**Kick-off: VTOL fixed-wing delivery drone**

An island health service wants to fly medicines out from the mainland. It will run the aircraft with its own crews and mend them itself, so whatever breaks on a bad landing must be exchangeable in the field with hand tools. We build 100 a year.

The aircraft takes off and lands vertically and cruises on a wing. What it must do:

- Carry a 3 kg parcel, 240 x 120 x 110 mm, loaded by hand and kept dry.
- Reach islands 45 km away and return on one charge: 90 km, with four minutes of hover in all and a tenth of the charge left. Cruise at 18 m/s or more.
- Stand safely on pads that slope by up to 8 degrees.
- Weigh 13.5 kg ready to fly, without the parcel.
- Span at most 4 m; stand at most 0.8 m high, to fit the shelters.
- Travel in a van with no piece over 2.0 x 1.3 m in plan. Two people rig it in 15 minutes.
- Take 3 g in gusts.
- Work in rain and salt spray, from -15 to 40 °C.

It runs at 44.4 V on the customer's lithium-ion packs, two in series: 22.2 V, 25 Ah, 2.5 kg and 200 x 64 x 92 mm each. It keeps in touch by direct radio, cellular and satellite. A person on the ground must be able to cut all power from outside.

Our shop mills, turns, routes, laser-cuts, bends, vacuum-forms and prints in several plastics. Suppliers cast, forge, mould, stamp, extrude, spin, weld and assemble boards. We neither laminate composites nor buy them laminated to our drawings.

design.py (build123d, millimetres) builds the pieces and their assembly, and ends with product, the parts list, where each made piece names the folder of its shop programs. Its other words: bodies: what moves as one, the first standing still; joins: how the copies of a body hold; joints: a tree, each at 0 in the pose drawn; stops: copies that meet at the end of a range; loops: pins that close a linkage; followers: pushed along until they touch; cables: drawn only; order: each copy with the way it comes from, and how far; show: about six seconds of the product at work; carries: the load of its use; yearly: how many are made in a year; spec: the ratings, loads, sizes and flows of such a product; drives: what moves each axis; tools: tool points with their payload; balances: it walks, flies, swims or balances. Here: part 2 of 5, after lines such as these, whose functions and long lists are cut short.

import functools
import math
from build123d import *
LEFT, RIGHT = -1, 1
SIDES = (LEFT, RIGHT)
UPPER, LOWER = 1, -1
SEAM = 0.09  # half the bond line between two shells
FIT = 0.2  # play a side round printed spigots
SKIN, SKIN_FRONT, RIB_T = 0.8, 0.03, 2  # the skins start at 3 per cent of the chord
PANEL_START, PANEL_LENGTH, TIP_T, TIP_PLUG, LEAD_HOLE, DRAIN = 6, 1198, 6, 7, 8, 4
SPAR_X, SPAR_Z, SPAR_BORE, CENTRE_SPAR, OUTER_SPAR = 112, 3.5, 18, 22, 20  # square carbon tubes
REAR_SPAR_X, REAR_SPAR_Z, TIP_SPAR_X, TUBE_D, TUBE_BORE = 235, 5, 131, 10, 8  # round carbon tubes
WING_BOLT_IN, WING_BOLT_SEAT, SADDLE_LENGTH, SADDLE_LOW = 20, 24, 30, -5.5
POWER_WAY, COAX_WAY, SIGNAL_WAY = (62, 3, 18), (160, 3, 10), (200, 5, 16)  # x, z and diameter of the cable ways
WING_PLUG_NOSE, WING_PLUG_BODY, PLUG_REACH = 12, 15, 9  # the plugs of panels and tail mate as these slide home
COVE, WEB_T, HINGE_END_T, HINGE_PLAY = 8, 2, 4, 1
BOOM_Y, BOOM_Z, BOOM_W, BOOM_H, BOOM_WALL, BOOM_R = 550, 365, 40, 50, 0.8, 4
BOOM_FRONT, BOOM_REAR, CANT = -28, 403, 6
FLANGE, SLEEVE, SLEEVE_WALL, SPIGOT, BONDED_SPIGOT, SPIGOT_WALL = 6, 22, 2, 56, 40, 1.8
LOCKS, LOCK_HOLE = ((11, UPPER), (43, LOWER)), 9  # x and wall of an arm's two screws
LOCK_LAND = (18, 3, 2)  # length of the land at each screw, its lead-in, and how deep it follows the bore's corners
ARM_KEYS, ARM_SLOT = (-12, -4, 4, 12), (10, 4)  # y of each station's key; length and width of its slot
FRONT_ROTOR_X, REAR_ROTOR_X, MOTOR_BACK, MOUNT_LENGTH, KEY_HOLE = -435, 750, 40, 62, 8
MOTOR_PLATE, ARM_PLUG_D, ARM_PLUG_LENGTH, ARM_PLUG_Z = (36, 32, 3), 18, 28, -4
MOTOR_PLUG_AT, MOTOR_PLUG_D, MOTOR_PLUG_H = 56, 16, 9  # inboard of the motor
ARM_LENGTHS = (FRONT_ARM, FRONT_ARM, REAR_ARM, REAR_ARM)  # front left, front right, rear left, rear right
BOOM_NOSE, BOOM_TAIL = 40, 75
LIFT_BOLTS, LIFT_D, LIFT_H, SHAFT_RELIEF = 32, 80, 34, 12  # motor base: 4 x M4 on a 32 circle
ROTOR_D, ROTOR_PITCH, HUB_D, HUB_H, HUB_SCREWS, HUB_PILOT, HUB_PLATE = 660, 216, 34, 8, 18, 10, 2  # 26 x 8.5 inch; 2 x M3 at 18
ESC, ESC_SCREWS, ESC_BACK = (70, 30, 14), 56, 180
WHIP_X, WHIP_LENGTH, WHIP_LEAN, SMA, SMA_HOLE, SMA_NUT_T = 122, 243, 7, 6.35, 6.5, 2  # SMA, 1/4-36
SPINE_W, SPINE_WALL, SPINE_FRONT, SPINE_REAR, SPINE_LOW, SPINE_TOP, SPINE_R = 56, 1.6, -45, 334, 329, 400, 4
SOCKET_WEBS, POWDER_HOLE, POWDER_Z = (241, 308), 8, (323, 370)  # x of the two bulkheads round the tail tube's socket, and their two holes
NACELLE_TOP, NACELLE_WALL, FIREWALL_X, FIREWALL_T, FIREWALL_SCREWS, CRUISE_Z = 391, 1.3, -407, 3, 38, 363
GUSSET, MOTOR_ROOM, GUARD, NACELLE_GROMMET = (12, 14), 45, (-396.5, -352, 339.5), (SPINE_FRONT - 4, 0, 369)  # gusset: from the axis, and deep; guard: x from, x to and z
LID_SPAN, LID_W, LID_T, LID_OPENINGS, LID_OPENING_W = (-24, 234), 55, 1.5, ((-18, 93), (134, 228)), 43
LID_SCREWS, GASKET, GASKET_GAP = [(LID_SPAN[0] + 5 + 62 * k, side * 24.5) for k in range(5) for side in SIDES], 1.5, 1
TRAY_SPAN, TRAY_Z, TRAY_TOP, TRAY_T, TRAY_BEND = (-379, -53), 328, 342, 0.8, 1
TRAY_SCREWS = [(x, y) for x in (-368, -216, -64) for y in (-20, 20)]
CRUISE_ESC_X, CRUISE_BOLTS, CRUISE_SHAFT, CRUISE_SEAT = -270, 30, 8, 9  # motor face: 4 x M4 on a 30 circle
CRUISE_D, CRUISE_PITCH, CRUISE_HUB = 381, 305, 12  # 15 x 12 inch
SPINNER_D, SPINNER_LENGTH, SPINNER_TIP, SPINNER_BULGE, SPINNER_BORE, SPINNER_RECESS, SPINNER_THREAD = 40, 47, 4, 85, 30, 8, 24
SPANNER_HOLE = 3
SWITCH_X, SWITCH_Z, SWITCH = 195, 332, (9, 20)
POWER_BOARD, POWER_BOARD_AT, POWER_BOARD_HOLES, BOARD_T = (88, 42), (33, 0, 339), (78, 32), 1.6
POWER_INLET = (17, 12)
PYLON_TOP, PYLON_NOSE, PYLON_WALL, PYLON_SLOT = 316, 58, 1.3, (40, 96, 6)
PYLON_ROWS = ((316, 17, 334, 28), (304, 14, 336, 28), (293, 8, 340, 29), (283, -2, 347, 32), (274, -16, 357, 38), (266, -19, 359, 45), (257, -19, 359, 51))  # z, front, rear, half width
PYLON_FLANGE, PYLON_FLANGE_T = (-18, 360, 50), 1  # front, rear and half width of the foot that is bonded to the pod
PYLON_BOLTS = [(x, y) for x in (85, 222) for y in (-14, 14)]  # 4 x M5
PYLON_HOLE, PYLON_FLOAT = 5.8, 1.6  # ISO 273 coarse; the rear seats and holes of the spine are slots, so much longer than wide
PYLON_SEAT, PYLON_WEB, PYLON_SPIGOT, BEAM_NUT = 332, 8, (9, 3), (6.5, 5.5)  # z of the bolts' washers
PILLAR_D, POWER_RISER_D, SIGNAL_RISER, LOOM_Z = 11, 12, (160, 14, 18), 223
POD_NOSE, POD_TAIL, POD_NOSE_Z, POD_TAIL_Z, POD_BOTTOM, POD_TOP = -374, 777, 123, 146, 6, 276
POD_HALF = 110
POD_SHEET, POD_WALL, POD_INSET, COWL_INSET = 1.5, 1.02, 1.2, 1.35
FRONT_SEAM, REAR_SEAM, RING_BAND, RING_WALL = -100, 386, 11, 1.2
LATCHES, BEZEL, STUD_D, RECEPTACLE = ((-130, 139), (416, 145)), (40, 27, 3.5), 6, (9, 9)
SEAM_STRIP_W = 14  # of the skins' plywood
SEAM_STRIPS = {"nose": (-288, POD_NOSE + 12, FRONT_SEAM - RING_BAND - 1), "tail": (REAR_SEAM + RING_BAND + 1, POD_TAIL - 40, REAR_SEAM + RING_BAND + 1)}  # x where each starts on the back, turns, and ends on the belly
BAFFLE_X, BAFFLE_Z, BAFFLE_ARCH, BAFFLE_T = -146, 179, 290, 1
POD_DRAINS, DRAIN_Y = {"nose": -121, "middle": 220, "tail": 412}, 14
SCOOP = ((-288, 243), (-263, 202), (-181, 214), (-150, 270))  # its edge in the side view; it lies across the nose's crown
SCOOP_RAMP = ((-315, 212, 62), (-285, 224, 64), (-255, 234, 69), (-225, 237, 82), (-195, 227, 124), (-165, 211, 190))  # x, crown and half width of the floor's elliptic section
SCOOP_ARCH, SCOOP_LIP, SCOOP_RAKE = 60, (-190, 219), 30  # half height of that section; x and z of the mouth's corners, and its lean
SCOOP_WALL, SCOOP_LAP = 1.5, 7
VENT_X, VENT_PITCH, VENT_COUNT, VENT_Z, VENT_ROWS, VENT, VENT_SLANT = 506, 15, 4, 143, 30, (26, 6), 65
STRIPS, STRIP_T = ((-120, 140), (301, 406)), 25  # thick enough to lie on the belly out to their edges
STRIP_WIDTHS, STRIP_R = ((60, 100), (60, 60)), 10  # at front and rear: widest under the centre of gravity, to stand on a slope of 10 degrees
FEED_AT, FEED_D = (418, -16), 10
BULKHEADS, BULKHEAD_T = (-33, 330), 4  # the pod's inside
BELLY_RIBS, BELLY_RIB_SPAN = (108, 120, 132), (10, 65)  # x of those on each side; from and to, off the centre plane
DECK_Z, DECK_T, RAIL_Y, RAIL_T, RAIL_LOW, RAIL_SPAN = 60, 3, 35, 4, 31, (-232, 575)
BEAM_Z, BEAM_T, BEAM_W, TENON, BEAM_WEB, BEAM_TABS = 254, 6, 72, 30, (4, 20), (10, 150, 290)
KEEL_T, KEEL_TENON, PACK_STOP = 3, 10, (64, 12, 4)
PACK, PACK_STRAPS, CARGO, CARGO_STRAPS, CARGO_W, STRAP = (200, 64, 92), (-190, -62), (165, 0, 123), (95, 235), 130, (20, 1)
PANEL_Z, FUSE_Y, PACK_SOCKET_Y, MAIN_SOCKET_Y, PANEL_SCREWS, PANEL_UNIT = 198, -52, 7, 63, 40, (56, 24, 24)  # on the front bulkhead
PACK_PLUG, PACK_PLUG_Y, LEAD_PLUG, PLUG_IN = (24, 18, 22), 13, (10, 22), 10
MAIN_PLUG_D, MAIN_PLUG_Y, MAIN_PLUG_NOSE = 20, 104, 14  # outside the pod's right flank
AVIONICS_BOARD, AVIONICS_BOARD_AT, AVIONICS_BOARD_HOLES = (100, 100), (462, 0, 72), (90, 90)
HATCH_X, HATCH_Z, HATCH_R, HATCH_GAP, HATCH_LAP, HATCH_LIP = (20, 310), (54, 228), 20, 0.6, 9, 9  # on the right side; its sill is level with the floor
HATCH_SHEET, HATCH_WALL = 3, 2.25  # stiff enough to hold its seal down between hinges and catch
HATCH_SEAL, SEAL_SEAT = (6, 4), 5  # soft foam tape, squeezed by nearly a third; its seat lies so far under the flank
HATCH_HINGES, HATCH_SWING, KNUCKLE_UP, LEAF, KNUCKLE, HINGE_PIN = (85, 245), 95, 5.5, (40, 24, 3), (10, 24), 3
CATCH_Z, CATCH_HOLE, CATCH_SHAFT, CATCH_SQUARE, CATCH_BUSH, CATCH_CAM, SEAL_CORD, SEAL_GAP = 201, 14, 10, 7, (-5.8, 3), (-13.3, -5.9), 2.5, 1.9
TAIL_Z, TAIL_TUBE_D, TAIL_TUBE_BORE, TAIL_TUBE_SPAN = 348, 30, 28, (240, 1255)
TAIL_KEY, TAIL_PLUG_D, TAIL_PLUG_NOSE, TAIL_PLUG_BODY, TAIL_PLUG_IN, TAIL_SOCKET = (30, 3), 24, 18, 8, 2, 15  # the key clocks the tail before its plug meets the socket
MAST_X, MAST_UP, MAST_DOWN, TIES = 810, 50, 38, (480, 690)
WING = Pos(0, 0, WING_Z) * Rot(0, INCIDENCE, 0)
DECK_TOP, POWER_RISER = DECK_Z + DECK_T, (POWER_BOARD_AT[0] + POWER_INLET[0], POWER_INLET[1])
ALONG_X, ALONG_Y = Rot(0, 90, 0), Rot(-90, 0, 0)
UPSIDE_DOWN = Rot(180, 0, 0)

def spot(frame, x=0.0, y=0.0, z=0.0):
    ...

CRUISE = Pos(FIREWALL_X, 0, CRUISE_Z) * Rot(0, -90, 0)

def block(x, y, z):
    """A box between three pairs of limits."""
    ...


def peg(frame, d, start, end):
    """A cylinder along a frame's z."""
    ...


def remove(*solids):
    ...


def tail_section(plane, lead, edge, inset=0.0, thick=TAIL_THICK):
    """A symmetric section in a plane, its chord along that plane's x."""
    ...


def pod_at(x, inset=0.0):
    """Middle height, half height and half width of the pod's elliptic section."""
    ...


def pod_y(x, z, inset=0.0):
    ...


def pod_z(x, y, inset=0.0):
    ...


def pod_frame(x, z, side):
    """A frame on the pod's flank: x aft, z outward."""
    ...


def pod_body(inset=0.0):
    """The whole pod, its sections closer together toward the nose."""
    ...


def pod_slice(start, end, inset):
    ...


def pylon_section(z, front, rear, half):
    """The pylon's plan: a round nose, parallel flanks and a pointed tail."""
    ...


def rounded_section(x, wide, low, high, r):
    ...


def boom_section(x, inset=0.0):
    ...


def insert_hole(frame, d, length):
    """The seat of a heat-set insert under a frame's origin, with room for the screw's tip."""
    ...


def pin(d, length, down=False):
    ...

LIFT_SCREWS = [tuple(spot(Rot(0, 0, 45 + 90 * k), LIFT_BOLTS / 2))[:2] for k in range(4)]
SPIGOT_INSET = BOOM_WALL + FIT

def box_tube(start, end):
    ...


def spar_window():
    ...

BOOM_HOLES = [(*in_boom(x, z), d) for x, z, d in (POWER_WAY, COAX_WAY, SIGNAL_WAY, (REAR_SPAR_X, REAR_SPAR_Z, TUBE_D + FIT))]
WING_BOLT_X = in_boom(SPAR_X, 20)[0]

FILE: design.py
def make_boom_middle():
    with BuildPart() as part:
        add(box_tube(BOOM_FRONT, BOOM_REAR))
        with BuildSketch(Plane.XZ):
            add(spar_window())
            for x, z, d in BOOM_HOLES:
                with Locations((x, z)):
                    Circle(d / 2)
        extrude(amount=BOOM_W, both=True, mode=Mode.SUBTRACT)
        remove(peg(Pos(WING_BOLT_X, 0, 0), 4.5, 0, BOOM_H), peg(Pos(WHIP_X, 0, 0), SMA_HOLE, -BOOM_H, 0))
    return part.part


def make_spar_saddle():
    """Bonded in the boom: it spreads the spar's load, and the wing bolt clamps through it."""
    top = BOOM_H / 2 - BOOM_WALL - 0.15
    with BuildPart() as part:
        extrude(boom_section(WING_BOLT_X - SADDLE_LENGTH / 2, BOOM_WALL + 0.15), SADDLE_LENGTH, dir=(1, 0, 0))
        chamfer(part.edges().group_by(Axis.X)[-1], 0.6)
        remove(block((0, 200), (-BOOM_W, BOOM_W), (-BOOM_H, SADDLE_LOW)), peg(Pos(WING_BOLT_X, 0, 0), 4.5, top - 8, BOOM_H))
        with BuildSketch(Plane.XZ):
            add(spar_window())
        extrude(amount=BOOM_W, both=True, mode=Mode.SUBTRACT)
    return part.part


def arm_holes(length):
    """x, y, diameter and wall of an arm's holes: locks, motor shaft, motor socket, motor screws, controller screws."""
    motor = length - MOTOR_BACK
    return [*((x, 0, 4.5, wall) for x, wall in LOCKS), (motor, 0, SHAFT_RELIEF, UPPER), (motor - MOTOR_PLUG_AT, 0, MOTOR_PLUG_D, UPPER),
            *((motor + x, y, d, wall) for d, wall in ((4.5, UPPER), (KEY_HOLE, LOWER)) for x, y in LIFT_SCREWS),
            *((length - ESC_BACK + side * ESC_SCREWS / 2, 0, 3.4, LOWER) for side in SIDES)]


def arm_key(station, play=0.0):
    with BuildSketch(Plane.XY.offset(-BOOM_H / 2)) as key:
        with Locations((0, ARM_KEYS[station])):
            SlotOverall(2 * (ARM_SLOT[0] - play), ARM_SLOT[1] - 2 * play)
        Rectangle(2 * ARM_SLOT[0], BOOM_W, align=(Align.MIN, Align.CENTER), mode=Mode.INTERSECT)
    return key.sketch


def arm(station):
    """Its slot takes the key of one coupler only."""
    with BuildPart() as part:
        add(box_tube(0, ARM_LENGTHS[station]))
        remove(*(peg(Pos(x, y, 0), d, 0, wall * BOOM_H) for x, y, d, wall in arm_holes(ARM_LENGTHS[station])))
        extrude(arm_key(station), 2 * BOOM_WALL, both=True, mode=Mode.SUBTRACT)
    return part.part


def make_front_left_arm():
    return arm(0)


def make_front_right_arm():
    return arm(1)


def make_rear_left_arm():
    return arm(2)


def make_rear_right_arm():
    return arm(3)


def spigot(length):
    """A hollow plug along x for the boom's bore, with a lead-in at its far end."""
    with BuildPart() as part:
        extrude(boom_section(0, SPIGOT_INSET), length, dir=(1, 0, 0))
        chamfer(part.edges().group_by(Axis.X)[-1], 0.8)
        extrude(boom_section(0, SPIGOT_INSET + SPIGOT_WALL), length, dir=(1, 0, 0), mode=Mode.SUBTRACT)
    return part.part


def land(x, wall):
    """A pad on the spigot that follows the arm's bore round both corners, so that the arm's side walls bear on it."""
    long, lead_in, deep = LOCK_LAND
    foot = BOOM_H / 2 - BOOM_WALL - deep
    with BuildPart() as part:
        extrude(boom_section(x - long / 2, BOOM_WALL), long + lead_in, dir=(1, 0, 0))
        far = part.faces().sort_by(Axis.X)[-1]
        chamfer(far.edges(), 2 * FIT, lead_in, reference=far)
        extrude(boom_section(0, SPIGOT_INSET + SPIGOT_WALL / 2), SPIGOT, dir=(1, 0, 0), mode=Mode.SUBTRACT)
        add(block((0, SPIGOT), (-BOOM_W, BOOM_W), (wall * foot, wall * BOOM_H)), mode=Mode.INTERSECT)
    return part.part


LOCK_SEATS = [(Pos() if wall == UPPER else UPSIDE_DOWN) * Pos(x, 0, BOOM_H / 2 - BOOM_WALL) for x, wall in LOCKS]
ARM_PLUG = Pos(SPIGOT - ARM_PLUG_LENGTH / 2, 0, ARM_PLUG_Z) * ALONG_X
PLATE_SEAT = BOOM_H / 2 - BOOM_WALL - MOTOR_PLATE[2]


def coupler(station):
    """Bonded into the boom's middle, and canted for yaw control. The arm's lead plugs in at its mouth.

    Two screws draw the arm's walls onto two lands, one on top at the root and one underneath at the tip; the rotor's thrust presses it onto the same lands.
    """
    twist = CANT * (-1, 1, 1, -1)[station]
    with BuildPart() as part:
        extrude(boom_section(-FLANGE, -SLEEVE_WALL), FLANGE + SLEEVE, dir=(1, 0, 0))
        chamfer(part.edges().group_by(Axis.X)[-1] + part.edges().group_by(Axis.X)[0], 0.6)
        extrude(boom_section(0, -FIT), SLEEVE, dir=(1, 0, 0), mode=Mode.SUBTRACT)
        extrude(boom_section(-FLANGE, 6), FLANGE, dir=(1, 0, 0), mode=Mode.SUBTRACT)
        add(spigot(SPIGOT))
        add(spigot(BONDED_SPIGOT).moved(Pos(-FLANGE, 0, 0) * Rot(twist, 0, 180)))
        extrude(arm_key(station, 1.5 * FIT), 2 * BOOM_WALL, both=True)
        add(block((SPIGOT - 4, SPIGOT - 2), (2 - BOOM_W / 2, BOOM_W / 2 - 2), (2.5 - BOOM_H / 2, ARM_PLUG_Z + ARM_PLUG_D / 2 + 3)) & Solid.extrude(boom_section(0, SPIGOT_INSET + 1), (SPIGOT, 0, 0)))
        remove(peg(ARM_PLUG, ARM_PLUG_D + FIT, 0, ARM_PLUG_LENGTH))
        for lock, seat in zip(LOCKS, LOCK_SEATS):
            add(land(*lock))
            add(peg(seat, 10, -9.7, -1))
            remove(insert_hole(seat, 4, 6), peg(seat, LOCK_HOLE, 0, 10))
    return part.part


def make_coupler_a():
    return coupler(0)


def make_coupler_b():
    return coupler(1)


def make_coupler_c():
    return coupler(2)


def make_coupler_d():
    return coupler(3)


def motor_mount():
    """The plug inside an arm's end, with a pocket for the motor plate; a key reaches the motor screws from below."""
    with BuildPart() as part:
        add(spigot(MOUNT_LENGTH).moved(Rot(0, 0, 180)))
        add(block((-MOTOR_BACK - 20, 20 - MOTOR_BACK), (-BOOM_W / 2 + 2.5, BOOM_W / 2 - 2.5), (PLATE_SEAT - 1.5, BOOM_H / 2 - 2.5)))
        with BuildSketch(Plane.XY.offset(PLATE_SEAT - SEAM)):
            with Locations((-MOTOR_BACK, 0)):
                RectangleRounded(MOTOR_PLATE[0] + 2 * FIT, MOTOR_PLATE[1] + 2 * FIT, 4)
        extrude(amount=5, mode=Mode.SUBTRACT)
        remove(*(peg(Pos(x - MOTOR_BACK, y, 0), KEY_HOLE, -BOOM_H, BOOM_H) for x, y in LIFT_SCREWS), peg(Pos(-MOTOR_BACK, 0, 0), SHAFT_RELIEF, 0, BOOM_H))
    return part.part


def make_motor_plate():
    """Backs the arm's thin wall, so that the motor screws clamp metal only."""
    with BuildPart() as part:
        with BuildSketch():
            RectangleRounded(*MOTOR_PLATE[:2], 4)
            Circle(SHAFT_RELIEF / 2, mode=Mode.SUBTRACT)
            with Locations(*LIFT_SCREWS):
                Circle(2.25, mode=Mode.SUBTRACT)
        extrude(amount=MOTOR_PLATE[2])
    return part.part


def boom_end(rows):
    """rows: x, width, bottom, top and corner radius."""
    wall = 1.2
    with BuildPart() as part:
        loft([rounded_section(*row) for row in rows])
        loft([rounded_section(x - wall * x / rows[-1][0] * 2 + 2 * (x == 0), w - 2 * wall - 1, low + wall + 0.5, high - wall - 0.5, max(r - wall, 1)) for x, w, low, high, r in rows[:-1]], mode=Mode.SUBTRACT)
        extrude(boom_section(0, SPIGOT_INSET + SPIGOT_WALL), 3, dir=(1, 0, 0), mode=Mode.SUBTRACT)
        add(motor_mount())
    return part.part


def make_boom_nose():
    high = BOOM_H / 2
    return boom_end([(BOOM_NOSE * f, BOOM_W - 2 * side, down - high, high - down, r) for f, side, down, r in
                     ((0, 0, 0, BOOM_R), (0.25, 0.2, 0.1, 5), (0.5, 1.5, 0.8, 6), (0.72, 4, 2.5, 7), (0.9, 8, 6, 7), (1, 14, 12, 5))])


def make_boom_tail():
    high = BOOM_H / 2
    return boom_end([(BOOM_TAIL * f, BOOM_W - 2 * side, up - high, high - down, r) for f, side, up, down, r in
                     ((0, 0, 0, 0, BOOM_R), (0.2, 0.4, 0.6, 1.2, 5), (0.4, 2, 3.5, 4, 6), (0.6, 4.5, 9, 8, 6), (0.8, 8, 16, 13.5, 5), (1, 13, 25, 20, 2))])


def make_lift_stator():
    with BuildPart() as part:
        with BuildSketch(Plane.XZ):
            Polygon((0, 0), (26, 0), (29, 7.5), (13, 7.5), (13, 12), (35, 12), (35, 24), (13, 24), (13, 26), (6.05, 26), (6.05, 4), (0, 4), align=None)
        revolve(axis=Axis.Z)
        with Locations((0, 0, 18)):
            with PolarLocations(30, 18):
                Box(12, 2.5, 12, mode=Mode.SUBTRACT)
        remove(*(peg(Pos(x, y, 0), 4, 0, 7.5) for x, y in LIFT_SCREWS))
    return part.part


def make_lift_bell():
    r = LIFT_D / 2
    with BuildPart() as part:
        with BuildSketch(Plane.XZ):
            Polygon((0, 4.1), (6, 4.1), (6, 26.1), (35.5, 26.1), (35.5, 9), (r - 2, 9), (r, 12), (r, 25), (r - 6, 30), (16, 31), (15, LIFT_H),
                    (HUB_PILOT / 2 - 0.05, LIFT_H), (HUB_PILOT / 2 - 0.05, LIFT_H + 4), (0, LIFT_H + 4), align=None)
        revolve(axis=Axis.Z)
        with BuildSketch(Plane.XY.offset(26)):
            with PolarLocations(25, 6):
                SlotOverall(17, 10, rotation=90)
        extrude(amount=6, mode=Mode.SUBTRACT)
        with Locations(*((side * HUB_SCREWS / 2, 0, LIFT_H) for side in SIDES)):
            Hole(1.5, 7.5)
    return part.part


def make_motor_socket():
    """On the controller's three leads; its shoulder lies inside the arm's top wall."""
    with BuildPart() as part:
        add(pin(MOTOR_PLUG_D + 3, 8, down=True).moved(Pos(0, 0, -BOOM_WALL)))
        add(peg(Pos(), MOTOR_PLUG_D - 0.1, -BOOM_WALL, 0))
        Hole(MOTOR_PLUG_D / 2 - 1.5, 7)
    return part.part


def make_motor_plug():
    """Right-angled, on the leads that leave the side of the stator's base."""
    with BuildPart() as part:
        add(pin(MOTOR_PLUG_D + 1, MOTOR_PLUG_H))
        add(peg(Pos(), MOTOR_PLUG_D - 3.05, -6.8, 0))
    return part.part


def propeller(diameter, pitch, widest, hub_d, hub_h, hand, coning):
    """Two twisted blades on a hub that stands on z = 0; hand 1 turns anticlockwise, seen from +z."""
    sections = []
    for f, wide in ((0, 0.3), (0.1, 0.52), (0.2, 0.88), (0.32, 1), (0.46, 0.95), (0.6, 0.84), (0.74, 0.69), (0.88, 0.5), (1, 0.18)):
        r, chord = hub_d / 2 - 4 + f * (diameter - hub_d + 8) / 2, wide * widest
        rise = min(math.atan(pitch / (2 * math.pi * r)), math.asin(min((hub_h * 0.55 + 90 * f * widest / 56) / chord, 1)))
        plane = Plane((r, 0, hub_h / 2 + coning * f * f), (0, -hand * math.cos(rise), -math.sin(rise)), (1, 0, 0))
        sections.append(tail_section(plane, -0.45 * chord, 0.55 * chord, thick=(0.8 + 3.4 * (1 - f)) / chord))
    blade = Solid.make_loft(sections)
    with BuildPart() as part:
        Cylinder(hub_d / 2, hub_h, align=(Align.CENTER, Align.CENTER, Align.MIN))
        with PolarLocations(0, 2):
            add(blade)
    return part.part


def lift_propeller(hand):
    with BuildPart() as part:
        add(propeller(ROTOR_D, ROTOR_PITCH, 56, HUB_D, HUB_H, hand, 8))
        Hole(HUB_PILOT / 2, 2 * HUB_H)
        with GridLocations(HUB_SCREWS, 0, 2, 1):
            Hole(1.6, 2 * HUB_H)
    return part.part


def make_hub_plate():
    with BuildPart() as part:
        with BuildSketch():
            Circle(HUB_D / 2 - 2)
            Circle(3, mode=Mode.SUBTRACT)
            with GridLocations(HUB_SCREWS, 0, 2, 1):
                Circle(1.7, mode=Mode.SUBTRACT)
        extrude(amount=HUB_PLATE)
    return part.part


def cased(size, screws, ribs=0):
    """A bought case that stands on z = 0, with two M3 holes in its base."""
    with BuildPart() as part:
        Box(*size, align=(Align.CENTER, Align.CENTER, Align.MIN))
        fillet(part.edges().filter_by(Axis.Z), 3)
        if ribs:
            with Locations((0, 0, size[2])):
                with GridLocations(0, size[1] / (ribs + 1), 1, ribs):
                    Box(size[0] - 12, 2, 3, mode=Mode.SUBTRACT)
        remove(*(peg(Pos(side * screws / 2, 0, 0), 3, 0, 7) for side in SIDES))
    return part.part


def grommet(hole):
    with BuildPart() as part:
        Cylinder(hole / 2, BOOM_WALL)
        with Locations(*((0, 0, face * (BOOM_WALL / 2 + 0.75)) for face in (UPPER, LOWER))):
            Cylinder(hole / 2 + 1.5, 1.5)
        Hole(hole / 2 - 2)
    return part.part


def blind_socket(d, length, nose):
    """Its mouth lies on z = 0 and looks up."""
    with BuildPart() as part:
        add(pin(d, length, down=True))
        CounterSinkHole(nose / 2 + 0.05, nose / 2 + 0.6, PLUG_REACH + 0.2)
    return part.part


def blind_plug(d, length, nose, flange=0):
    """Its nose points down from z = 0; it floats by half a millimetre in its shell."""
    with BuildPart() as part:
        add(pin(nose, PLUG_REACH + 2, down=True).moved(Pos(0, 0, 2)))
        add(peg(Pos(), d, FIT, length))
        if flange:
            add(peg(Pos(), flange, FIT, TAIL_PLUG_IN))
    return part.part


# ---------------------------------------------------------------- antennas
def make_sma_socket():
    """Its shoulder lies on z = 0, behind the wall; the thread points up."""
    with BuildPart() as part:
        with BuildSketch():
            RegularPolygon(4, 6, major_radius=False)
        extrude(amount=-6)
        Cylinder(SMA / 2, 9, align=(Align.CENTER, Align.CENTER, Align.MIN))
    return part.part


def antenna(outline, fillet_r):
    with BuildPart() as part:
        with BuildSketch(Plane.XZ):
            Polygon((0, 9), (SMA / 2, 9), (SMA / 2, 0), *outline, (0, outline[-1][1]), align=None)
        revolve(axis=Axis.Z)
        fillet(part.edges().filter_by(GeomType.CIRCLE).group_by(Axis.Z)[-1], fillet_r)
    return part.part


def helix_antenna(d, high, fillet_r):
    """Its rim reaches down round the socket's nut."""
    return antenna(((5.5, 0), (5.5, -SMA_NUT_T), (d / 2, -SMA_NUT_T), (d / 2, high - SMA_NUT_T)), fillet_r)


def make_radio_whip():
    with BuildPart() as part:
        add(antenna(((6, 0), (6, 22)), 2))
        with Locations(Pos(0, 0, 16) * Rot(0, WHIP_LEAN, 0)):
            Cone(5.5, 5, 110, align=(Align.CENTER, Align.CENTER, Align.MIN))
            with Locations((0, 0, 110)):
                Cone(5, 3, WHIP_LENGTH - 124, align=(Align.CENTER, Align.CENTER, Align.MIN))
    return part.part


def make_antenna_mast():
    """Bonded round the tail tube; each socket goes into its window from the side."""
    with BuildPart() as part:
        add(peg(ALONG_X, TAIL_TUBE_D + 5, -12, 12))
        for face, reach, wide in ((UPPER, MAST_UP, 17), (LOWER, MAST_DOWN, 22)):
            add(peg(Pos(), wide, 0, face * reach))
            remove(block((-12, 4.8), (-4.3, 4.3), (face * (reach - 2), face * (reach - 19))), peg(Pos(), SMA_HOLE, face * (reach - 3), face * (reach + 1)))
        remove(peg(ALONG_X, TAIL_TUBE_D + FIT, -13, 13))
    return part.part


def make_antenna_feed():
    with BuildPart() as part:
        Cylinder(FEED_D / 2 - 0.05, 12)
        add(block((-8, 8), (-8, 8), (1.5, 12)))
        fillet(part.edges().filter_by(GeomType.LINE).group_by(Axis.Z)[-1], 3)
    return part.part


def band(outline, wide, thick):
    """A strap or tie drawn tight round an outline in the y-z plane."""
    with BuildPart() as part:
        with BuildSketch(Plane.YZ):
            add(outline)
            offset(amount=thick)
            add(outline, mode=Mode.SUBTRACT)
        extrude(amount=wide / 2, both=True)
    return part.part


def strap(wide, high):
    with BuildSketch() as load:
        with Locations((0, (high - DECK_T) / 2)):
            Rectangle(wide, high + DECK_T)
    return band(load.sketch, *STRAP)


def make_cable_tie():
    r, drop = TAIL_TUBE_D / 2, TAIL_TUBE_D / 2 + 4
    with BuildSketch() as bundle:
        Circle(r)
        Polygon((-r + 1, -5), (-7, -drop - 4), (7, -drop - 4), (r - 1, -5), align=None)
    return band(bundle.sketch, 3.6, 1)


# ---------------------------------------------------------------- spine, nacelle and cruise drive
def corners(size):
    return [(a * size[0] / 2, b * size[1] / 2) for a in SIDES for b in SIDES]


POWER_BOARD_SCREWS = [Pos(*POWER_BOARD_AT) * Pos(x, y) for x, y in corners(POWER_BOARD_HOLES)]


def risers():
    """x, y and diameter of the cable ways from the pod up through the pylon."""
    return [(x, side * y, d) for x, y, d in ((*POWER_RISER, POWER_RISER_D), SIGNAL_RISER) for side in SIDES]


def spine_body(inset):
    low, top = SPINE_LOW + inset, SPINE_TOP - inset
    front = SPINE_FRONT - bool(inset)
    with BuildPart() as part:
        with BuildSketch(Plane.XZ):
            Polygon((front, low), (SPINE_REAR - inset, low), (SPINE_REAR - inset, 369 - inset), (LID_SPAN[1] + 4, top), (LID_SPAN[0] - 2, top), (SPINE_FRONT, NACELLE_TOP - inset),
                    *([(front, NACELLE_TOP - inset)] if inset else []), align=None)
        extrude(amount=SPINE_W / 2 - inset, both=True)
        fillet([e for e in part.edges() if abs(e.center().Y) > 1 and e.center().X > front + 0.1], SPINE_R - inset)
    return part.part


def lid_openings():
    with BuildSketch() as openings:
        for start, end in LID_OPENINGS:
            with Locations(((start + end) / 2, 0)):
                RectangleRounded(end - start, LID_OPENING_W, 3)
    return openings.sketch


def pylon_seats(d):
    """The front pair is round and locates the pylon; the rear pair is slotted, and only keeps it in line."""
    with BuildSketch(Plane.XY.offset(PYLON_TOP)) as seats:
        with Locations(*PYLON_BOLTS[:2]):
            Circle(d / 2)
        with Locations(*PYLON_BOLTS[2:]):
            SlotOverall(d + PYLON_FLOAT, d)
    return seats.sketch


def make_spine():
    """The hub of the airframe: both spars cross it, and nacelle, tail tube and pylon join it."""
    _, front, rear, half = PYLON_ROWS[0]
    tube = Pos(0, 0, TAIL_Z) * ALONG_X
    # Two bulkheads lead the fins' side load from the tail tube's socket into floor and roof.
    holes = [peg(Pos(0, 0, z) * ALONG_X, POWDER_HOLE, 0, SPINE_REAR) for z in POWDER_Z]
    webs = [block((x, x + WEB_T), (-SPINE_W, SPINE_W), (PYLON_TOP, SPINE_TOP)).cut(*holes) for x in SOCKET_WEBS]
    with BuildPart() as part:
        add(spine_body(0))
        extrude(Face(pylon_section(PYLON_TOP, front, rear - 1, half - 0.2)), SPINE_LOW + SPINE_R - PYLON_TOP, dir=(0, 0, 1))
        foot = extrude(Face(pylon_section(PYLON_TOP + 2, front + 2, rear - 8, half - 2)), SPINE_LOW + SPINE_R - PYLON_TOP, dir=(0, 0, 1), mode=Mode.PRIVATE)
        remove(*(room.cut(*webs) for room in (spine_body(SPINE_WALL), foot)))
        add(peg(tube, TAIL_TUBE_D + 4, TAIL_TUBE_SPAN[0] - 2, SPINE_REAR - 0.5))
        remove(peg(tube, TAIL_TUBE_D + FIT, TAIL_TUBE_SPAN[0], SPINE_REAR + 1), peg(tube, 22, TAIL_TUBE_SPAN[0] - 3, SPINE_REAR))
        for side in SIDES:
            add(block((SPAR_X - 14, SPAR_X + 14), (side * (SPINE_W / 2 - 1), side * (SPINE_W / 2 - 7)), (SPAR_Z - 14, SPAR_Z + 14)).moved(WING))
        for x, y in PYLON_BOLTS:  # each boss lies in a web that runs from wall to wall
            add(block((x - PYLON_WEB / 2, x + PYLON_WEB / 2), (0, math.copysign(half - 1, y)), (PYLON_TOP + 1, PYLON_SEAT)))
        extrude(pylon_seats(PYLON_SPIGOT[0] + 4), PYLON_SEAT - PYLON_TOP)
        extrude(pylon_seats(PYLON_HOLE), PYLON_SEAT - PYLON_TOP, mode=Mode.SUBTRACT)
        extrude(pylon_seats(PYLON_SPIGOT[0] + 2 * FIT), PYLON_SPIGOT[1] + 0.5, mode=Mode.SUBTRACT)
        for place in POWER_BOARD_SCREWS:
            add(peg(place, 7, 0, (SPINE_LOW if place.position.X < front else PYLON_TOP) + 1 - POWER_BOARD_AT[2]))
            remove(peg(place, 2.3, -9, 0))
        for side in SIDES:  # a flat rim for the lid's gasket
            add(block(LID_SPAN, (side * (LID_OPENING_W / 2 - 1), side * (LID_W / 2 + FIT)), (SPINE_TOP - 3, SPINE_TOP)))
        with Locations(*((x, y, SPINE_TOP) for x, y in LID_SCREWS)):
            Cylinder(3.1, 9.5, align=(Align.CENTER, Align.CENTER, Align.MAX))
            Hole(0.85, 8.3)
        extrude(lid_openings().moved(Pos(0, 0, SPINE_TOP)), -10, mode=Mode.SUBTRACT)
        with BuildSketch(Plane(WING * Rot(90, 0, 0))):
            with Locations((SPAR_X, SPAR_Z)):
                RectangleRounded(CENTRE_SPAR + 0.3, CENTRE_SPAR + 0.3, 2)
            with Locations((REAR_SPAR_X, REAR_SPAR_Z)):
                Circle((TUBE_D + 0.3) / 2)
            with Locations(POWER_WAY[:2]):
                SlotOverall(50, POWER_WAY[2] + 2)
            with Locations((180, SIGNAL_WAY[1])):
                SlotOverall(64, 18)
        extrude(amount=SPINE_W, both=True, mode=Mode.SUBTRACT)
        remove(*(peg(Pos(x, y, PYLON_TOP), d, -1, 4) for x, y, d in risers()))
        remove(block((SWITCH_X - SWITCH[0] / 2, SWITCH_X + SWITCH[0] / 2), (-SPINE_W, -SPINE_W / 2 + 5), (SWITCH_Z - SWITCH[1] / 2, SWITCH_Z + SWITCH[1] / 2)))
    return part.part


def lid_outline():
    with BuildSketch() as outline:
        with Locations((sum(LID_SPAN) / 2, 0)):
            RectangleRounded(LID_SPAN[1] - LID_SPAN[0], LID_W, 3)
        with Locations(*LID_SCREWS):
            Circle(1.2, mode=Mode.SUBTRACT)
    return outline.sketch


def make_spine_lid():
    with BuildPart() as part:
        extrude(lid_outline(), LID_T)
    return part.part


def make_lid_gasket():
    """Closed-cell foam, squeezed by a third."""
    with BuildPart() as part:
        extrude(lid_outline(), GASKET)
        extrude(lid_openings(), GASKET, mode=Mode.SUBTRACT)
    return part.part


def make_arming_switch():
    with BuildPart() as part:
        Box(SWITCH[0] - 0.1, SWITCH[1] - 0.1, 12, align=(Align.CENTER, Align.CENTER, Align.MAX))
        Box(SWITCH[0] + 2, SWITCH[1] + 4, 1.5, align=(Align.CENTER, Align.CENTER, Align.MIN))
        with Locations(Pos(0, 0, 1.5) * Rot(10, 0, 0)):
            Box(SWITCH[0] - 2, SWITCH[1] - 4, 4)
    return part.part


FIREWALL = (54, 54, 13)
FIREWALL_INSERTS = [CRUISE * Pos(x, y) for x, y in corners((FIREWALL_SCREWS, FIREWALL_SCREWS))]
CRUISE_SCREWS = [tuple(spot(Rot(0, 0, 90 * k), CRUISE_BOLTS / 2))[:2] for k in range(4)]


def make_nacelle():
    """Shut at its rear, so that the cooling air and its spray leave through the tray and not through the spine."""
    def rows(inset):
        half = FIREWALL[1] / 2
        return [rounded_section(x, wide - 2 * inset, low + inset, top - inset, r - inset) for x, wide, low, top, r in (
            (FIREWALL_X, FIREWALL[0], CRUISE_Z - half, CRUISE_Z + half, FIREWALL[2]), (TRAY_SPAN[0] - 8, SPINE_W, SPINE_LOW - 1, NACELLE_TOP, 12), (SPINE_FRONT, SPINE_W, SPINE_LOW, NACELLE_TOP, SPINE_R))]

    plug = lambda x, inset: rounded_section(x, SPINE_W - 2 * inset, SPINE_LOW + inset, NACELLE_TOP - inset, 2.5)
    with BuildPart() as part:
        loft(rows(0), ruled=True)
        # The four corners behind the firewall stay solid, up to the motor's room: they carry the inserts.
        gussets = [block((a * GUSSET[0], a * SPINE_W), (b * GUSSET[0], b * SPINE_W), (-GUSSET[1], 1)).cut(peg(Pos(), MOTOR_ROOM, -20, 2)).moved(CRUISE) for a in SIDES for b in SIDES]
        remove(loft(rows(NACELLE_WALL), ruled=True, mode=Mode.PRIVATE).cut(*gussets))
        extrude(plug(SPINE_FRONT - 4, 1), 4, dir=(1, 0, 0))
        extrude(plug(SPINE_FRONT, SPINE_WALL + FIT), 17, dir=(1, 0, 0))
        extrude(plug(NACELLE_GROMMET[0] + BOOM_WALL, SPINE_WALL + FIT + 1.4), 21, dir=(1, 0, 0), mode=Mode.SUBTRACT)
        remove(peg(Pos(*NACELLE_GROMMET) * ALONG_X, COAX_WAY[2], -1, 2))
        remove(block((TRAY_SPAN[0] - FIT, TRAY_SPAN[1] + FIT), (-SPINE_W, SPINE_W), (300, TRAY_TOP + FIT)))
        add(block(GUARD[:2], (-21, 21), (GUARD[2], GUARD[2] + 1)))  # keeps the motor's leads under it, off the bell
        for x, y in TRAY_SCREWS:
            add(peg(Pos(x, y, 0), 6, TRAY_Z + TRAY_T, TRAY_TOP + 3))
            add(block((x - 3, x + 3), (y, math.copysign(SPINE_W / 2 - 0.6, y)), (TRAY_TOP + FIT, TRAY_TOP + 3)))
            remove(peg(Pos(x, y, TRAY_Z), 1.7, 0, 8))
        remove(*(insert_hole(place, 3, 4) for place in FIREWALL_INSERTS))
    return part.part


def make_firewall():
    with BuildPart() as part:
        with BuildSketch():
            RectangleRounded(*FIREWALL)
            Circle(9.5, mode=Mode.SUBTRACT)
            with Locations(*CRUISE_SCREWS):
                Circle(2.25, mode=Mode.SUBTRACT)
            with GridLocations(FIREWALL_SCREWS, FIREWALL_SCREWS, 2, 2):
                Circle(1.7, mode=Mode.SUBTRACT)
            with PolarLocations(22.5, 4):  # cooling air
                SlotOverall(18, 3.4, rotation=90, mode=Mode.SUBTRACT)
        extrude(amount=FIREWALL_T)
    return part.part


TRAY_HOLES = [*((x, y, 2.4) for x, y in TRAY_SCREWS), *((CRUISE_ESC_X + side * ESC_SCREWS / 2, 0, 3.4) for side in SIDES)]
TRAY_VENTS = [(x, 0) for x in (-140, -125, -110, -95, -80)]  # they drain it too


def make_nacelle_tray():
    """Closes the nacelle and cools the cruise controller; its underside lies on z = 0."""
    high = TRAY_TOP - TRAY_Z
    with BuildPart() as part:
        with BuildSketch(Plane.YZ.offset(TRAY_SPAN[0])):
            RectangleRounded(SPINE_W, 2 * high, TRAY_BEND + TRAY_T, align=(Align.CENTER, Align.MIN))
            with Locations((0, TRAY_T)):
                RectangleRounded(SPINE_W - 2 * TRAY_T, 2 * high, TRAY_BEND, align=(Align.CENTER, Align.MIN), mode=Mode.SUBTRACT)
            Rectangle(SPINE_W, high, align=(Align.CENTER, Align.MIN), mode=Mode.INTERSECT)
        extrude(amount=TRAY_SPAN[1] - TRAY_SPAN[0])
        extrude(tray_cutouts(), TRAY_T, mode=Mode.SUBTRACT)
    return part.part


def tray_cutouts():
    with BuildSketch() as cutouts:
        for x, y, d in TRAY_HOLES:
            with Locations((x, y)):
                Circle(d / 2)
        with Locations(*TRAY_VENTS):
            SlotOverall(32, 6, rotation=90)
    return cutouts.sketch


def make_cruise_stator():
    with BuildPart() as part:
        with BuildSketch(Plane.XZ):
            Polygon((4.05, 0), (19, 0), (21, -3), (21, -8), (17, -8), (17, -46), (4.05, -46), align=None)
        revolve(axis=Axis.Z)
        with Locations(*CRUISE_SCREWS):
            Hole(2, 7)
    return part.part


def make_cruise_bell():
    r = CRUISE_SHAFT / 2
    with BuildPart() as part:
        with BuildSketch(Plane.XZ):
            Polygon((0, -52), (17, -52), (21, -48), (21, -9), (17.5, -9), (17.5, -46.1), (r, -46.1), (r, 0.1), (9, 0.1), (9, CRUISE_SEAT), (r, CRUISE_SEAT), (r, 41), (r - 1, 42), (0, 42), align=None)
        revolve(axis=Axis.Z)
    return part.part


def make_cruise_propeller():
    with BuildPart() as part:
        add(propeller(CRUISE_D, CRUISE_PITCH, 30, SPINNER_D, CRUISE_HUB, 1, 2))
        Hole(CRUISE_SHAFT / 2 + 0.03, 2 * CRUISE_HUB)
    return part.part

def make_spinner():
    """Also the propeller's nut: M8, tightened by a pin spanner in either hole of its rim."""
    with BuildPart() as part:
        with BuildSketch(Plane.XZ):
            with BuildLine():
                Polyline((SPINNER_D / 2, SPINNER_RECESS), (SPINNER_D / 2, 0), (SPINNER_BORE / 2, 0), (SPINNER_BORE / 2, SPINNER_RECESS), (CRUISE_SHAFT / 2, SPINNER_RECESS),
                         (CRUISE_SHAFT / 2, SPINNER_THREAD), (3.4, SPINNER_THREAD), (3.4, SPINNER_THREAD + 5), (0, SPINNER_THREAD + 7), (0, SPINNER_LENGTH), (SPINNER_TIP / 2, SPINNER_LENGTH))
                RadiusArc((SPINNER_TIP / 2, SPINNER_LENGTH), (SPINNER_D / 2, SPINNER_RECESS), SPINNER_BULGE)
            make_face()
        revolve(axis=Axis.Z)
        remove(peg(Pos(0, 0, SPINNER_RECESS / 2) * ALONG_X, SPANNER_HOLE, -SPINNER_D, SPINNER_D))
    return part.part


def board(size, holes):
    with BuildPart() as part:
        with BuildSketch():
            Rectangle(*size)
            with GridLocations(*holes, 2, 2):
                Circle(1.6, mode=Mode.SUBTRACT)
        extrude(amount=BOARD_T)
    return part.part


def make_power_board():
    with BuildPart() as part:
        add(board(POWER_BOARD, POWER_BOARD_HOLES))
        with Locations(*((POWER_INLET[0], side * POWER_INLET[1]) for side in SIDES)):
            Hole(2.2)  # for the 8 AWG leads
    return part.part


def make_avionics_board():
    return board(AVIONICS_BOARD, AVIONICS_BOARD_HOLES)


# ---------------------------------------------------------------- pylon and pod
POD_PARTS = {"nose": (POD_NOSE - 5, FRONT_SEAM - 2 * SEAM), "middle": (FRONT_SEAM + 2 * SEAM, REAR_SEAM - 2 * SEAM), "tail": (REAR_SEAM + 2 * SEAM, POD_TAIL + 5)}
ROOF_HOLES = [*((x, y, PILLAR_D + 0.5) for x, y in PYLON_BOLTS), *risers()]
CATCH = pod_frame(sum(HATCH_X) / 2, CATCH_Z, RIGHT) * Rot(0, 0, 180)
HINGES = [pod_frame(x, HATCH_Z[0], RIGHT) * Rot(0, 0, 180) for x in HATCH_HINGES]  # y up the flank, z outward
LATCH_FRAMES = [pod_frame(x, z, side) for x, z in LATCHES for side in SIDES]
FEED = Pos(*FEED_AT, pod_z(*FEED_AT))


def make_pylon():
    inner = [(z - 2 * (k == 0) - (k == len(PYLON_ROWS) - 1), front + 2, rear - 6, half - PYLON_WALL - 0.3 * (k > 2)) for k, (z, front, rear, half) in enumerate(PYLON_ROWS)]
    with BuildPart() as part:
        add(Solid.make_loft([pylon_section(*row) for row in PYLON_ROWS]))
        add(pod_slice(-35, 375, -SEAM - PYLON_FLANGE_T) & Solid.extrude(Face(pylon_section(BEAM_Z, *PYLON_FLANGE)), (0, 0, PYLON_TOP - BEAM_Z)))
        remove(Solid.make_loft([pylon_section(*row) for row in inner]), pod_slice(-40, 380, -SEAM))
        with Locations(*((x, y, BEAM_Z + BEAM_T) for x, y in PYLON_BOLTS)):
            Cylinder(PILLAR_D / 2, PYLON_TOP - BEAM_Z - BEAM_T - 1, align=(Align.CENTER, Align.CENTER, Align.MIN))
        for x, y in PYLON_BOLTS:  # the spigots that locate the spine
            add(pin(PYLON_SPIGOT[0], 2 * PYLON_SPIGOT[1]).moved(Pos(x, y, PYLON_TOP - PYLON_SPIGOT[1])))
            remove(peg(Pos(x, y, 0), PYLON_HOLE, BEAM_Z, PYLON_SEAT))
        remove(*(peg(Pos(x, y, PYLON_TOP), d, -3, 1) for x, y, d in risers()))
        with BuildSketch(Plane.XZ):  # the warm air of pod and spine leaves here
            with Locations((sum(PYLON_SLOT[:2]) / 2, PYLON_TOP - 2.5 - PYLON_SLOT[2] / 2)):
                SlotOverall(PYLON_SLOT[1] - PYLON_SLOT[0], PYLON_SLOT[2])
        slot = extrude(amount=SPINE_W, both=True, mode=Mode.PRIVATE)
        remove(slot.cut(block((0, 200), (-20, 20), (0, 400))))
    return part.part


def scoop_outline(grow=0.0):
    with BuildSketch() as outline:
        Polygon(*SCOOP, align=None)
        fillet(outline.vertices(), 6)
        if grow:
            offset(amount=grow)
    return outline.sketch


def vent_slots():
    with BuildSketch() as slots:
        for face in (UPPER, LOWER):
            with Locations((VENT_X, VENT_Z + face * VENT_ROWS / 2)):
                with GridLocations(VENT_PITCH, 0, VENT_COUNT, 1):
                    SlotOverall(*VENT, rotation=face * VENT_SLANT)
    return slots.sketch


def hatch_outline(grow=0.0):
    with BuildSketch() as outline:
        with Locations((sum(HATCH_X) / 2, sum(HATCH_Z) / 2)):
            RectangleRounded(HATCH_X[1] - HATCH_X[0] + 2 * grow, HATCH_Z[1] - HATCH_Z[0] + 2 * grow, HATCH_R + grow)
    return outline.sketch


def across(outline, side=None):
    """A side view's outline, drawn out through one half of the pod, or through both."""
    plane = Plane.XZ if side else Plane.XZ.offset(POD_HALF)
    return Compound([Solid.extrude(plane * face, (0, (side or RIGHT) * 2 * POD_HALF, 0)) for face in outline.faces()])


def main_plug_hole():
    with BuildSketch() as hole:
        with Locations((BULKHEADS[0] - PANEL_UNIT[2] / 2, PANEL_Z)):
            Circle(MAIN_PLUG_D / 2 + FIT)
    return hole.sketch


def pod_drain(name, side):
    x = POD_DRAINS[name]
    return Pos(x, side * DRAIN_Y, 2 * pod_at(x)[0] - pod_z(x, DRAIN_Y)) * UPSIDE_DOWN


def pod_shell(name, side):
    with BuildPart() as part:
        add(pod_body() & block(POD_PARTS[name], (side * SEAM, side * 2 * POD_HALF), (0, 400)))
        remove(pod_body(POD_WALL), peg(pod_drain(name, side), DRAIN, -5, 5))
        if name == "middle":
            remove(*(peg(Pos(x, y, 0), d, BEAM_Z, 400) for x, y, d in ROOF_HOLES if y * side > 0))
            if side == RIGHT:
                remove(across(hatch_outline() + main_plug_hole(), side))
        else:
            remove(across(scoop_outline() if name == "nose" else vent_slots(), side), peg(pod_frame(*LATCHES[name == "tail"], side), STUD_D + 0.5, -5, 5))
            if (name, side) == ("tail", LEFT):
                remove(peg(FEED, FEED_D, -10, 10))
    return part.part


def make_left_nose_cowl():
    return pod_shell("nose", LEFT)


def make_right_nose_cowl():
    return pod_shell("nose", RIGHT)


def make_left_pod_shell():
    return pod_shell("middle", LEFT)


def make_right_pod_shell():
    return pod_shell("middle", RIGHT)


def make_left_tail_cowl():
    return pod_shell("tail", LEFT)


def make_right_tail_cowl():
    return pod_shell("tail", RIGHT)


def seam_path(name):
    """The outside of a seam strip, as straights that touch the cowl: their ends and corners, and the radius of the bend at each corner."""
    start, turn, end = SEAM_STRIPS[name]
    xs = {face: [turn + (far - turn) * (k / 6) ** 1.6 for k in range(6, -1, -1)] for face, far in ((UPPER, start), (LOWER, end))}

    def on(x, face):
        middle, top = pod_at(x, POD_INSET)[0], pod_z(x, SEAM_STRIP_W / 2, POD_INSET + SEAM)
        return Vector(x, middle + face * (top - middle))

    straights = [Axis(on(x, face), on(x + 0.5, face) - on(x - 0.5, face)) for face in (UPPER, LOWER) for x in xs[face][::face]]
    points = [straights[0].position, *(a.intersect(b) for a, b in zip(straights, straights[1:])), straights[-1].position]
    radii = []
    for a, b, corner in zip(straights, straights[1:], points[1:]):
        before, after = corner - a.position, b.position - corner
        radii.append(math.floor((min(before.length, after.length) - SKIN) / math.tan(math.radians(before.get_angle(after) / 2))))
    return points, radii


def seam_strip(name):
    """Bonded behind the seam of a cowl's two halves."""
    points, radii = seam_path(name)
    with BuildPart() as part:
        with BuildSketch(Plane.XZ):
            with BuildLine():
                FilletPolyline(*points, radius=radii)
                offset(amount=SKIN, side=Side.LEFT if name == "nose" else Side.RIGHT)
            make_face()
        extrude(amount=SEAM_STRIP_W / 2, both=True)
    return part.part


def make_nose_seam_strip():
    return seam_strip("nose")


def make_tail_seam_strip():
    return seam_strip("tail")


def make_splash_baffle():
    """Behind the scoop: the air turns down under it, and the water runs off its arch to the flanks and the drains."""
    with BuildPart() as part:
        with BuildSketch():
            add(pod_outline(BAFFLE_X, POD_INSET))
            with Locations((0, BAFFLE_Z - BAFFLE_ARCH)):
                Circle(BAFFLE_ARCH, mode=Mode.SUBTRACT)
            with Locations((0, pod_z(BAFFLE_X, 0, POD_INSET))):
                Rectangle(SEAM_STRIP_W + 1, 2 * (SCOOP_WALL + 1), mode=Mode.SUBTRACT)
        extrude(amount=BAFFLE_T)
    return part.part


@functools.cache
def bay_flank(inset):
    return pod_slice(HATCH_X[0] - 20 - inset, HATCH_X[1] + 20 + inset, inset)


def make_hatch():
    """Its upper and lower edge are trimmed to one plane."""
    rim = pod_y(sum(HATCH_X) / 2, HATCH_Z[1] - HATCH_GAP, HATCH_WALL) + 1
    with BuildPart() as part:
        add(pod_body() & across(hatch_outline(-HATCH_GAP), RIGHT).moved(Pos(0, rim, 0)))
        remove(pod_body(HATCH_WALL), peg(CATCH, CATCH_HOLE, -5, 5))
    return part.part


def make_hatch_frame():
    """A flange that is bonded inside the shell, and a rebate for the seal."""
    with BuildPart() as part:
        add(bay_flank(POD_INSET) & across(hatch_outline(HATCH_LAP), RIGHT))
        remove(bay_flank(SEAL_SEAT + RING_WALL), across(hatch_outline(-HATCH_LIP), RIGHT))
        remove(bay_flank(POD_INSET + RING_WALL).cut(across(hatch_outline(2), RIGHT)))
        remove(across(hatch_outline(), RIGHT).cut(bay_flank(SEAL_SEAT)))
    return part.part


def make_hatch_seal():
    wide, thick = HATCH_SEAL
    with BuildPart() as part:
        add(bay_flank(SEAL_SEAT - thick) & across(hatch_outline(wide + 0.5 - HATCH_LIP), RIGHT))
        remove(bay_flank(SEAL_SEAT), across(hatch_outline(0.5 - HATCH_LIP), RIGHT))
    return part.part


def scoop_ramp(inset):
    """All that lies under the scoop's floor."""
    return Solid.make_loft([Wire([Edge.make_ellipse(wide - inset, SCOOP_ARCH - inset, Plane((x, 0, crown - SCOOP_ARCH), (0, 1, 0), (1, 0, 0)))]) for x, crown, wide in SCOOP_RAMP])


def make_nose_scoop():
    """The cooling air's intake: a crowned ramp that sinks into the nose and ends under an arched lip.

    It lies flush in the cowl's opening. Its flange is bonded inside both halves, and its tongue backs their seam.
    """
    skin_at = lambda inset: pod_slice(SCOOP[0][0] - 20 - inset, FRONT_SEAM + inset, inset)
    ahead_of_lip = lambda past: block((-120, past), (-POD_HALF, POD_HALF), (-45, 60)).moved(Pos(SCOOP_LIP[0], 0, SCOOP_LIP[1]) * Rot(0, SCOOP_RAKE, 0))
    tongue = block((SCOOP_LIP[0], FRONT_SEAM - RING_BAND - 1), (-SEAM_STRIP_W / 2, SEAM_STRIP_W / 2), (SCOOP_LIP[1], POD_TOP))
    with BuildPart() as part:
        add(skin_at(0) & across(scoop_outline(-FIT)))
        add(skin_at(POD_INSET) & across(scoop_outline(SCOOP_LAP)).fuse(tongue))
        remove(ahead_of_lip(0).cut(scoop_ramp(0)))
        remove(skin_at(POD_INSET + SCOOP_WALL).cut(ahead_of_lip(-SCOOP_WALL).cut(scoop_ramp(SCOOP_WALL))))
    return part.part


def pod_outline(x, inset):
    middle, high, wide = pod_at(x, inset)
    with BuildSketch() as outline:
        with Locations((0, middle)):
            Ellipse(wide, high)
    return outline.sketch


def rail_slots():
    with BuildSketch() as slots:
        with Locations(*((side * RAIL_Y, (RAIL_LOW + DECK_Z) / 2) for side in SIDES)):
            Rectangle(RAIL_T + FIT, DECK_Z - RAIL_LOW + FIT)
    return slots.sketch


def cowl_ring(seam, out):
    """Bonded in the pod's end: a spigot for the cowl, two tongues for its latches, and a cradle for the rails."""
    x, z = LATCHES[out > 0]
    start, end = sorted((seam - out * RING_BAND, x + out * 10))
    frames = [pod_frame(x, z, side) * Pos(0, 0, -COWL_INSET) for side in SIDES]
    with BuildPart() as part:
        add(pod_slice(start, end, COWL_INSET))
        add(pod_slice(*sorted((seam - out * RING_BAND, seam)), POD_INSET))
        remove(pod_slice(start - 1, end + 1, POD_INSET + RING_WALL))
        remove(*(block((seam + out * RING_BAND, seam + out * 80), (-150, 150), (z + face * 13, z + face * 200)) for face in (UPPER, LOWER)))
        with BuildSketch(Plane.YZ.offset(seam - 1)):
            add(pod_outline(seam, POD_INSET + RING_WALL / 2))
            add(pod_outline(seam, 9).cut(block((-150, 150), (0, DECK_Z), (-1, 1))), mode=Mode.SUBTRACT)
            add(rail_slots(), mode=Mode.SUBTRACT)
            with Locations((0, 37)):
                SlotOverall(50, 26, mode=Mode.SUBTRACT)
        extrude(amount=2)
        for frame in frames:
            add(peg(frame, RECEPTACLE[0] + 5, -RECEPTACLE[1], -0.6))
            remove(peg(frame, RECEPTACLE[0] + 0.1, -RECEPTACLE[1] - 1, 1))
    return part.part


def make_front_ring():
    return cowl_ring(FRONT_SEAM, -1)


def make_rear_ring():
    return cowl_ring(REAR_SEAM, 1)


def make_latch_bezel():
    seat_r = 160
    with BuildPart() as part:
        with BuildSketch(Plane.XY.offset(-1)):
            SlotOverall(*BEZEL[:2])
        extrude(amount=BEZEL[2] + 1)
        fillet(part.edges().group_by(Axis.Z)[-1], 2.5)
        remove(peg(Pos(0, 0, 0.05 - seat_r) * ALONG_X, 2 * seat_r, -30, 30))
        with Locations((0, 0, BEZEL[2])):
            CounterBoreHole(STUD_D / 2 + 0.1, 8.5, BEZEL[2] - 2, 6)
    return part.part


def make_latch_stud():
    """Its bail folds flat. Undone, it springs clear of the ring and stays in the bezel; its cam, spring and retainer aren't drawn"""
    with BuildPart() as part:
        add(pin(STUD_D, 12.5, down=True).moved(Pos(0, 0, 0.5)))
        Cylinder(5, 2.6, align=(Align.CENTER, Align.CENTER, Align.MIN))
        with Locations((2, 0, 1.3)):
            Torus(5.5, 0.8)
    return part.part


def belly_radius():
    """Of the arc that meets the belly at its keel and, on both sides, at the height of the strips' sheet."""
    rise = STRIP_T - POD_BOTTOM
    return math.ceil((pod_y(STRIPS[0][1], STRIP_T) ** 2 + rise**2) / (2 * rise))


def strip_outline(k):
    length, (front, rear) = STRIPS[k][1] - STRIPS[k][0], STRIP_WIDTHS[k]
    with BuildSketch() as outline:
        Polygon((0, -front / 2), (length, -rear / 2), (length, rear / 2), (0, front / 2), align=None)
        fillet(outline.vertices(), STRIP_R)
    return outline.sketch


def strip(k):
    """A landing pad of dense EPP sheet, its back hollowed to the belly."""
    with BuildPart() as part:
        extrude(strip_outline(k), STRIP_T)
        remove(peg(Pos(0, 0, POD_BOTTOM + belly_radius()) * ALONG_X, 2 * belly_radius(), -1, STRIPS[k][1] - STRIPS[k][0] + 1))
    return part.part


def make_long_belly_strip():
    return strip(0)


def make_short_belly_strip():
    return strip(1)


BAY_START, BAY_END, KEEL_LOW = BULKHEADS[0] + BULKHEAD_T, BULKHEADS[1], POD_BOTTOM + POD_INSET
WEB_Y, WEB_TENON, STOP_X = (BEAM_W - BEAM_WEB[0]) / 2, BEAM_WEB[1] - 8, BULKHEADS[0] - PACK[0] - 1 - PACK_STOP[2] / 2


def bulkhead(x, screws=()):
    """Seen from behind. Air passes through its windows, and the leads through the one under the beam."""
    with BuildPart() as part:
        with BuildSketch():
            add(pod_outline(x, POD_INSET))
            add(rail_slots(), mode=Mode.SUBTRACT)
            with Locations((0, BEAM_Z + BEAM_T / 2)):
                Rectangle(TENON + FIT, BEAM_T + FIT, mode=Mode.SUBTRACT)
            with Locations(*((side * WEB_Y, BEAM_Z - BEAM_WEB[1] / 2 + 2) for side in SIDES)):
                Rectangle(BEAM_WEB[0] + FIT, WEB_TENON + FIT, mode=Mode.SUBTRACT)
            with Locations((0, KEEL_LOW)):
                Rectangle(KEEL_T + FIT, 2 * KEEL_TENON + FIT, mode=Mode.SUBTRACT)
            with Locations((0, 40)):
                SlotOverall(50, 22, mode=Mode.SUBTRACT)
            with Locations((0, LOOM_Z)):
                SlotOverall(110, 20, mode=Mode.SUBTRACT)
            with Locations(*((side * 47, 126) for side in SIDES)):
                RectangleRounded(78, 104, 26, mode=Mode.SUBTRACT)
            if screws:
                with Locations(*screws):
                    Circle(1.7, mode=Mode.SUBTRACT)
                with Locations((FUSE_Y, PANEL_Z), (PACK_SOCKET_Y, PANEL_Z)):
                    Circle(LEAD_PLUG[0] / 2 + FIT, mode=Mode.SUBTRACT)
            else:
                with Locations((0, 195)):
                    SlotOverall(150, 18, mode=Mode.SUBTRACT)
        extrude(amount=BULKHEAD_T)
    return part.part


PANEL_HOLES = [(y + side * PANEL_SCREWS / 2, PANEL_Z) for y in (FUSE_Y, PACK_SOCKET_Y, MAIN_SOCKET_Y) for side in SIDES]


def make_front_bulkhead():
    return bulkhead(BULKHEADS[0], PANEL_HOLES)


def make_rear_bulkhead():
    return bulkhead(BULKHEADS[1] + BULKHEAD_T)


def make_rail():
    start, end = RAIL_SPAN
    with BuildPart() as part:
        with BuildSketch():
            Polygon((start, DECK_Z), (start, RAIL_LOW + 10), (start + 80, RAIL_LOW), (end - 140, RAIL_LOW), (end, DECK_Z - 8), (end, DECK_Z), align=None)
            with Locations(*((x, DECK_Z) for x in PACK_STRAPS + CARGO_STRAPS)):
                Rectangle(STRAP[0] + 2, 2 * STRAP[1] + 1, mode=Mode.SUBTRACT)
            with Locations(*((x, (RAIL_LOW + DECK_Z) / 2 - 1) for x in (30, 110, 190, 270))):
                SlotOverall(62, 12, mode=Mode.SUBTRACT)
        extrude(amount=RAIL_T)
    return part.part


def make_roof_beam():
    with BuildPart() as part:
        with BuildSketch():
            with Locations(((BAY_START + BAY_END) / 2, 0)):
                Rectangle(BAY_END - BAY_START, BEAM_W)
                Rectangle(BAY_END - BAY_START + 2 * BULKHEAD_T, TENON)
            with Locations(*((x, side * WEB_Y) for x in BEAM_TABS for side in SIDES)):
                Rectangle(TENON + FIT, BEAM_WEB[0] + FIT, mode=Mode.SUBTRACT)
            for x, y, d in [*((x, y, BEAM_NUT[0]) for x, y in PYLON_BOLTS), *risers()]:
                with Locations((x, y)):
                    Circle(d / 2, mode=Mode.SUBTRACT)
            with Locations((280, 0)):
                SlotOverall(52, 30, mode=Mode.SUBTRACT)
        extrude(amount=BEAM_T)
    return part.part


def make_beam_web():
    """Two of them make the roof beam a channel: the whole pod hangs on it."""
    thick, high = BEAM_WEB
    with BuildPart() as part:
        with BuildSketch():
            with Locations(((BAY_START + BAY_END) / 2, BEAM_Z - high / 2)):
                Rectangle(BAY_END - BAY_START, high)
                with Locations((0, 2)):
                    Rectangle(BAY_END - BAY_START + 2 * BULKHEAD_T, WEB_TENON)
            with Locations(*((x, BEAM_Z) for x in BEAM_TABS)):
                Rectangle(TENON, 2 * BEAM_T)
        extrude(amount=thick)
    return part.part


def make_keel():
    """Backs the belly's seam, and carries the landing up to floor and bulkheads."""
    middle = (BAY_START + BAY_END) / 2
    with BuildPart() as part:
        with BuildSketch():
            with Locations((middle, KEEL_LOW)):
                Rectangle(BAY_END - BAY_START, DECK_Z - KEEL_LOW, align=(Align.CENTER, Align.MIN))
                Rectangle(BAY_END - BAY_START + 2 * BULKHEAD_T, KEEL_TENON, align=(Align.CENTER, Align.MIN))
            with Locations(*((x, DECK_Z) for x in CARGO_STRAPS)):
                Rectangle(STRAP[0] + 2, 2 * STRAP[1] + 1, mode=Mode.SUBTRACT)
            with Locations((middle, (KEEL_LOW + DECK_Z) / 2)):
                with GridLocations(68, 0, 5, 1):
                    SlotOverall(56, 28, mode=Mode.SUBTRACT)
        extrude(amount=KEEL_T)
    return part.part


def make_belly_rib():
    """Backs the shell over the long strip's edge, and carries the load up to rail and floor. Water passes between it and the keel."""
    inner, outer = BELLY_RIB_SPAN
    with BuildPart() as part:
        with BuildSketch():
            add(pod_outline(BELLY_RIBS[0], POD_INSET))
            with Locations((inner, DECK_Z)):
                Rectangle(outer - inner, DECK_Z, align=(Align.MIN, Align.MAX), mode=Mode.INTERSECT)
            with Locations((0, RAIL_LOW)):
                Rectangle(RAIL_Y + RAIL_T / 2, DECK_Z, align=(Align.MIN, Align.MIN), mode=Mode.SUBTRACT)
        extrude(amount=BULKHEAD_T)
    return part.part


def deck(start, end, wide, windows, straps=(), load=0):
    """wide: at its front and its rear end."""
    with BuildPart() as part:
        with BuildSketch() as outline:
            Polygon((start, -wide[0] / 2), (end, -wide[1] / 2), (end, wide[1] / 2), (start, wide[0] / 2), align=None)
            fillet(outline.vertices(), 6)
            with Locations(*((x, 0) for x in windows)):
                RectangleRounded(46, 50, 10, mode=Mode.SUBTRACT)
            if straps:
                with Locations(*((x, side * (load / 2 + 15)) for x in straps for side in SIDES)):
                    Rectangle(STRAP[0] + 2, 30, mode=Mode.SUBTRACT)
        extrude(amount=DECK_T)
    return part.part
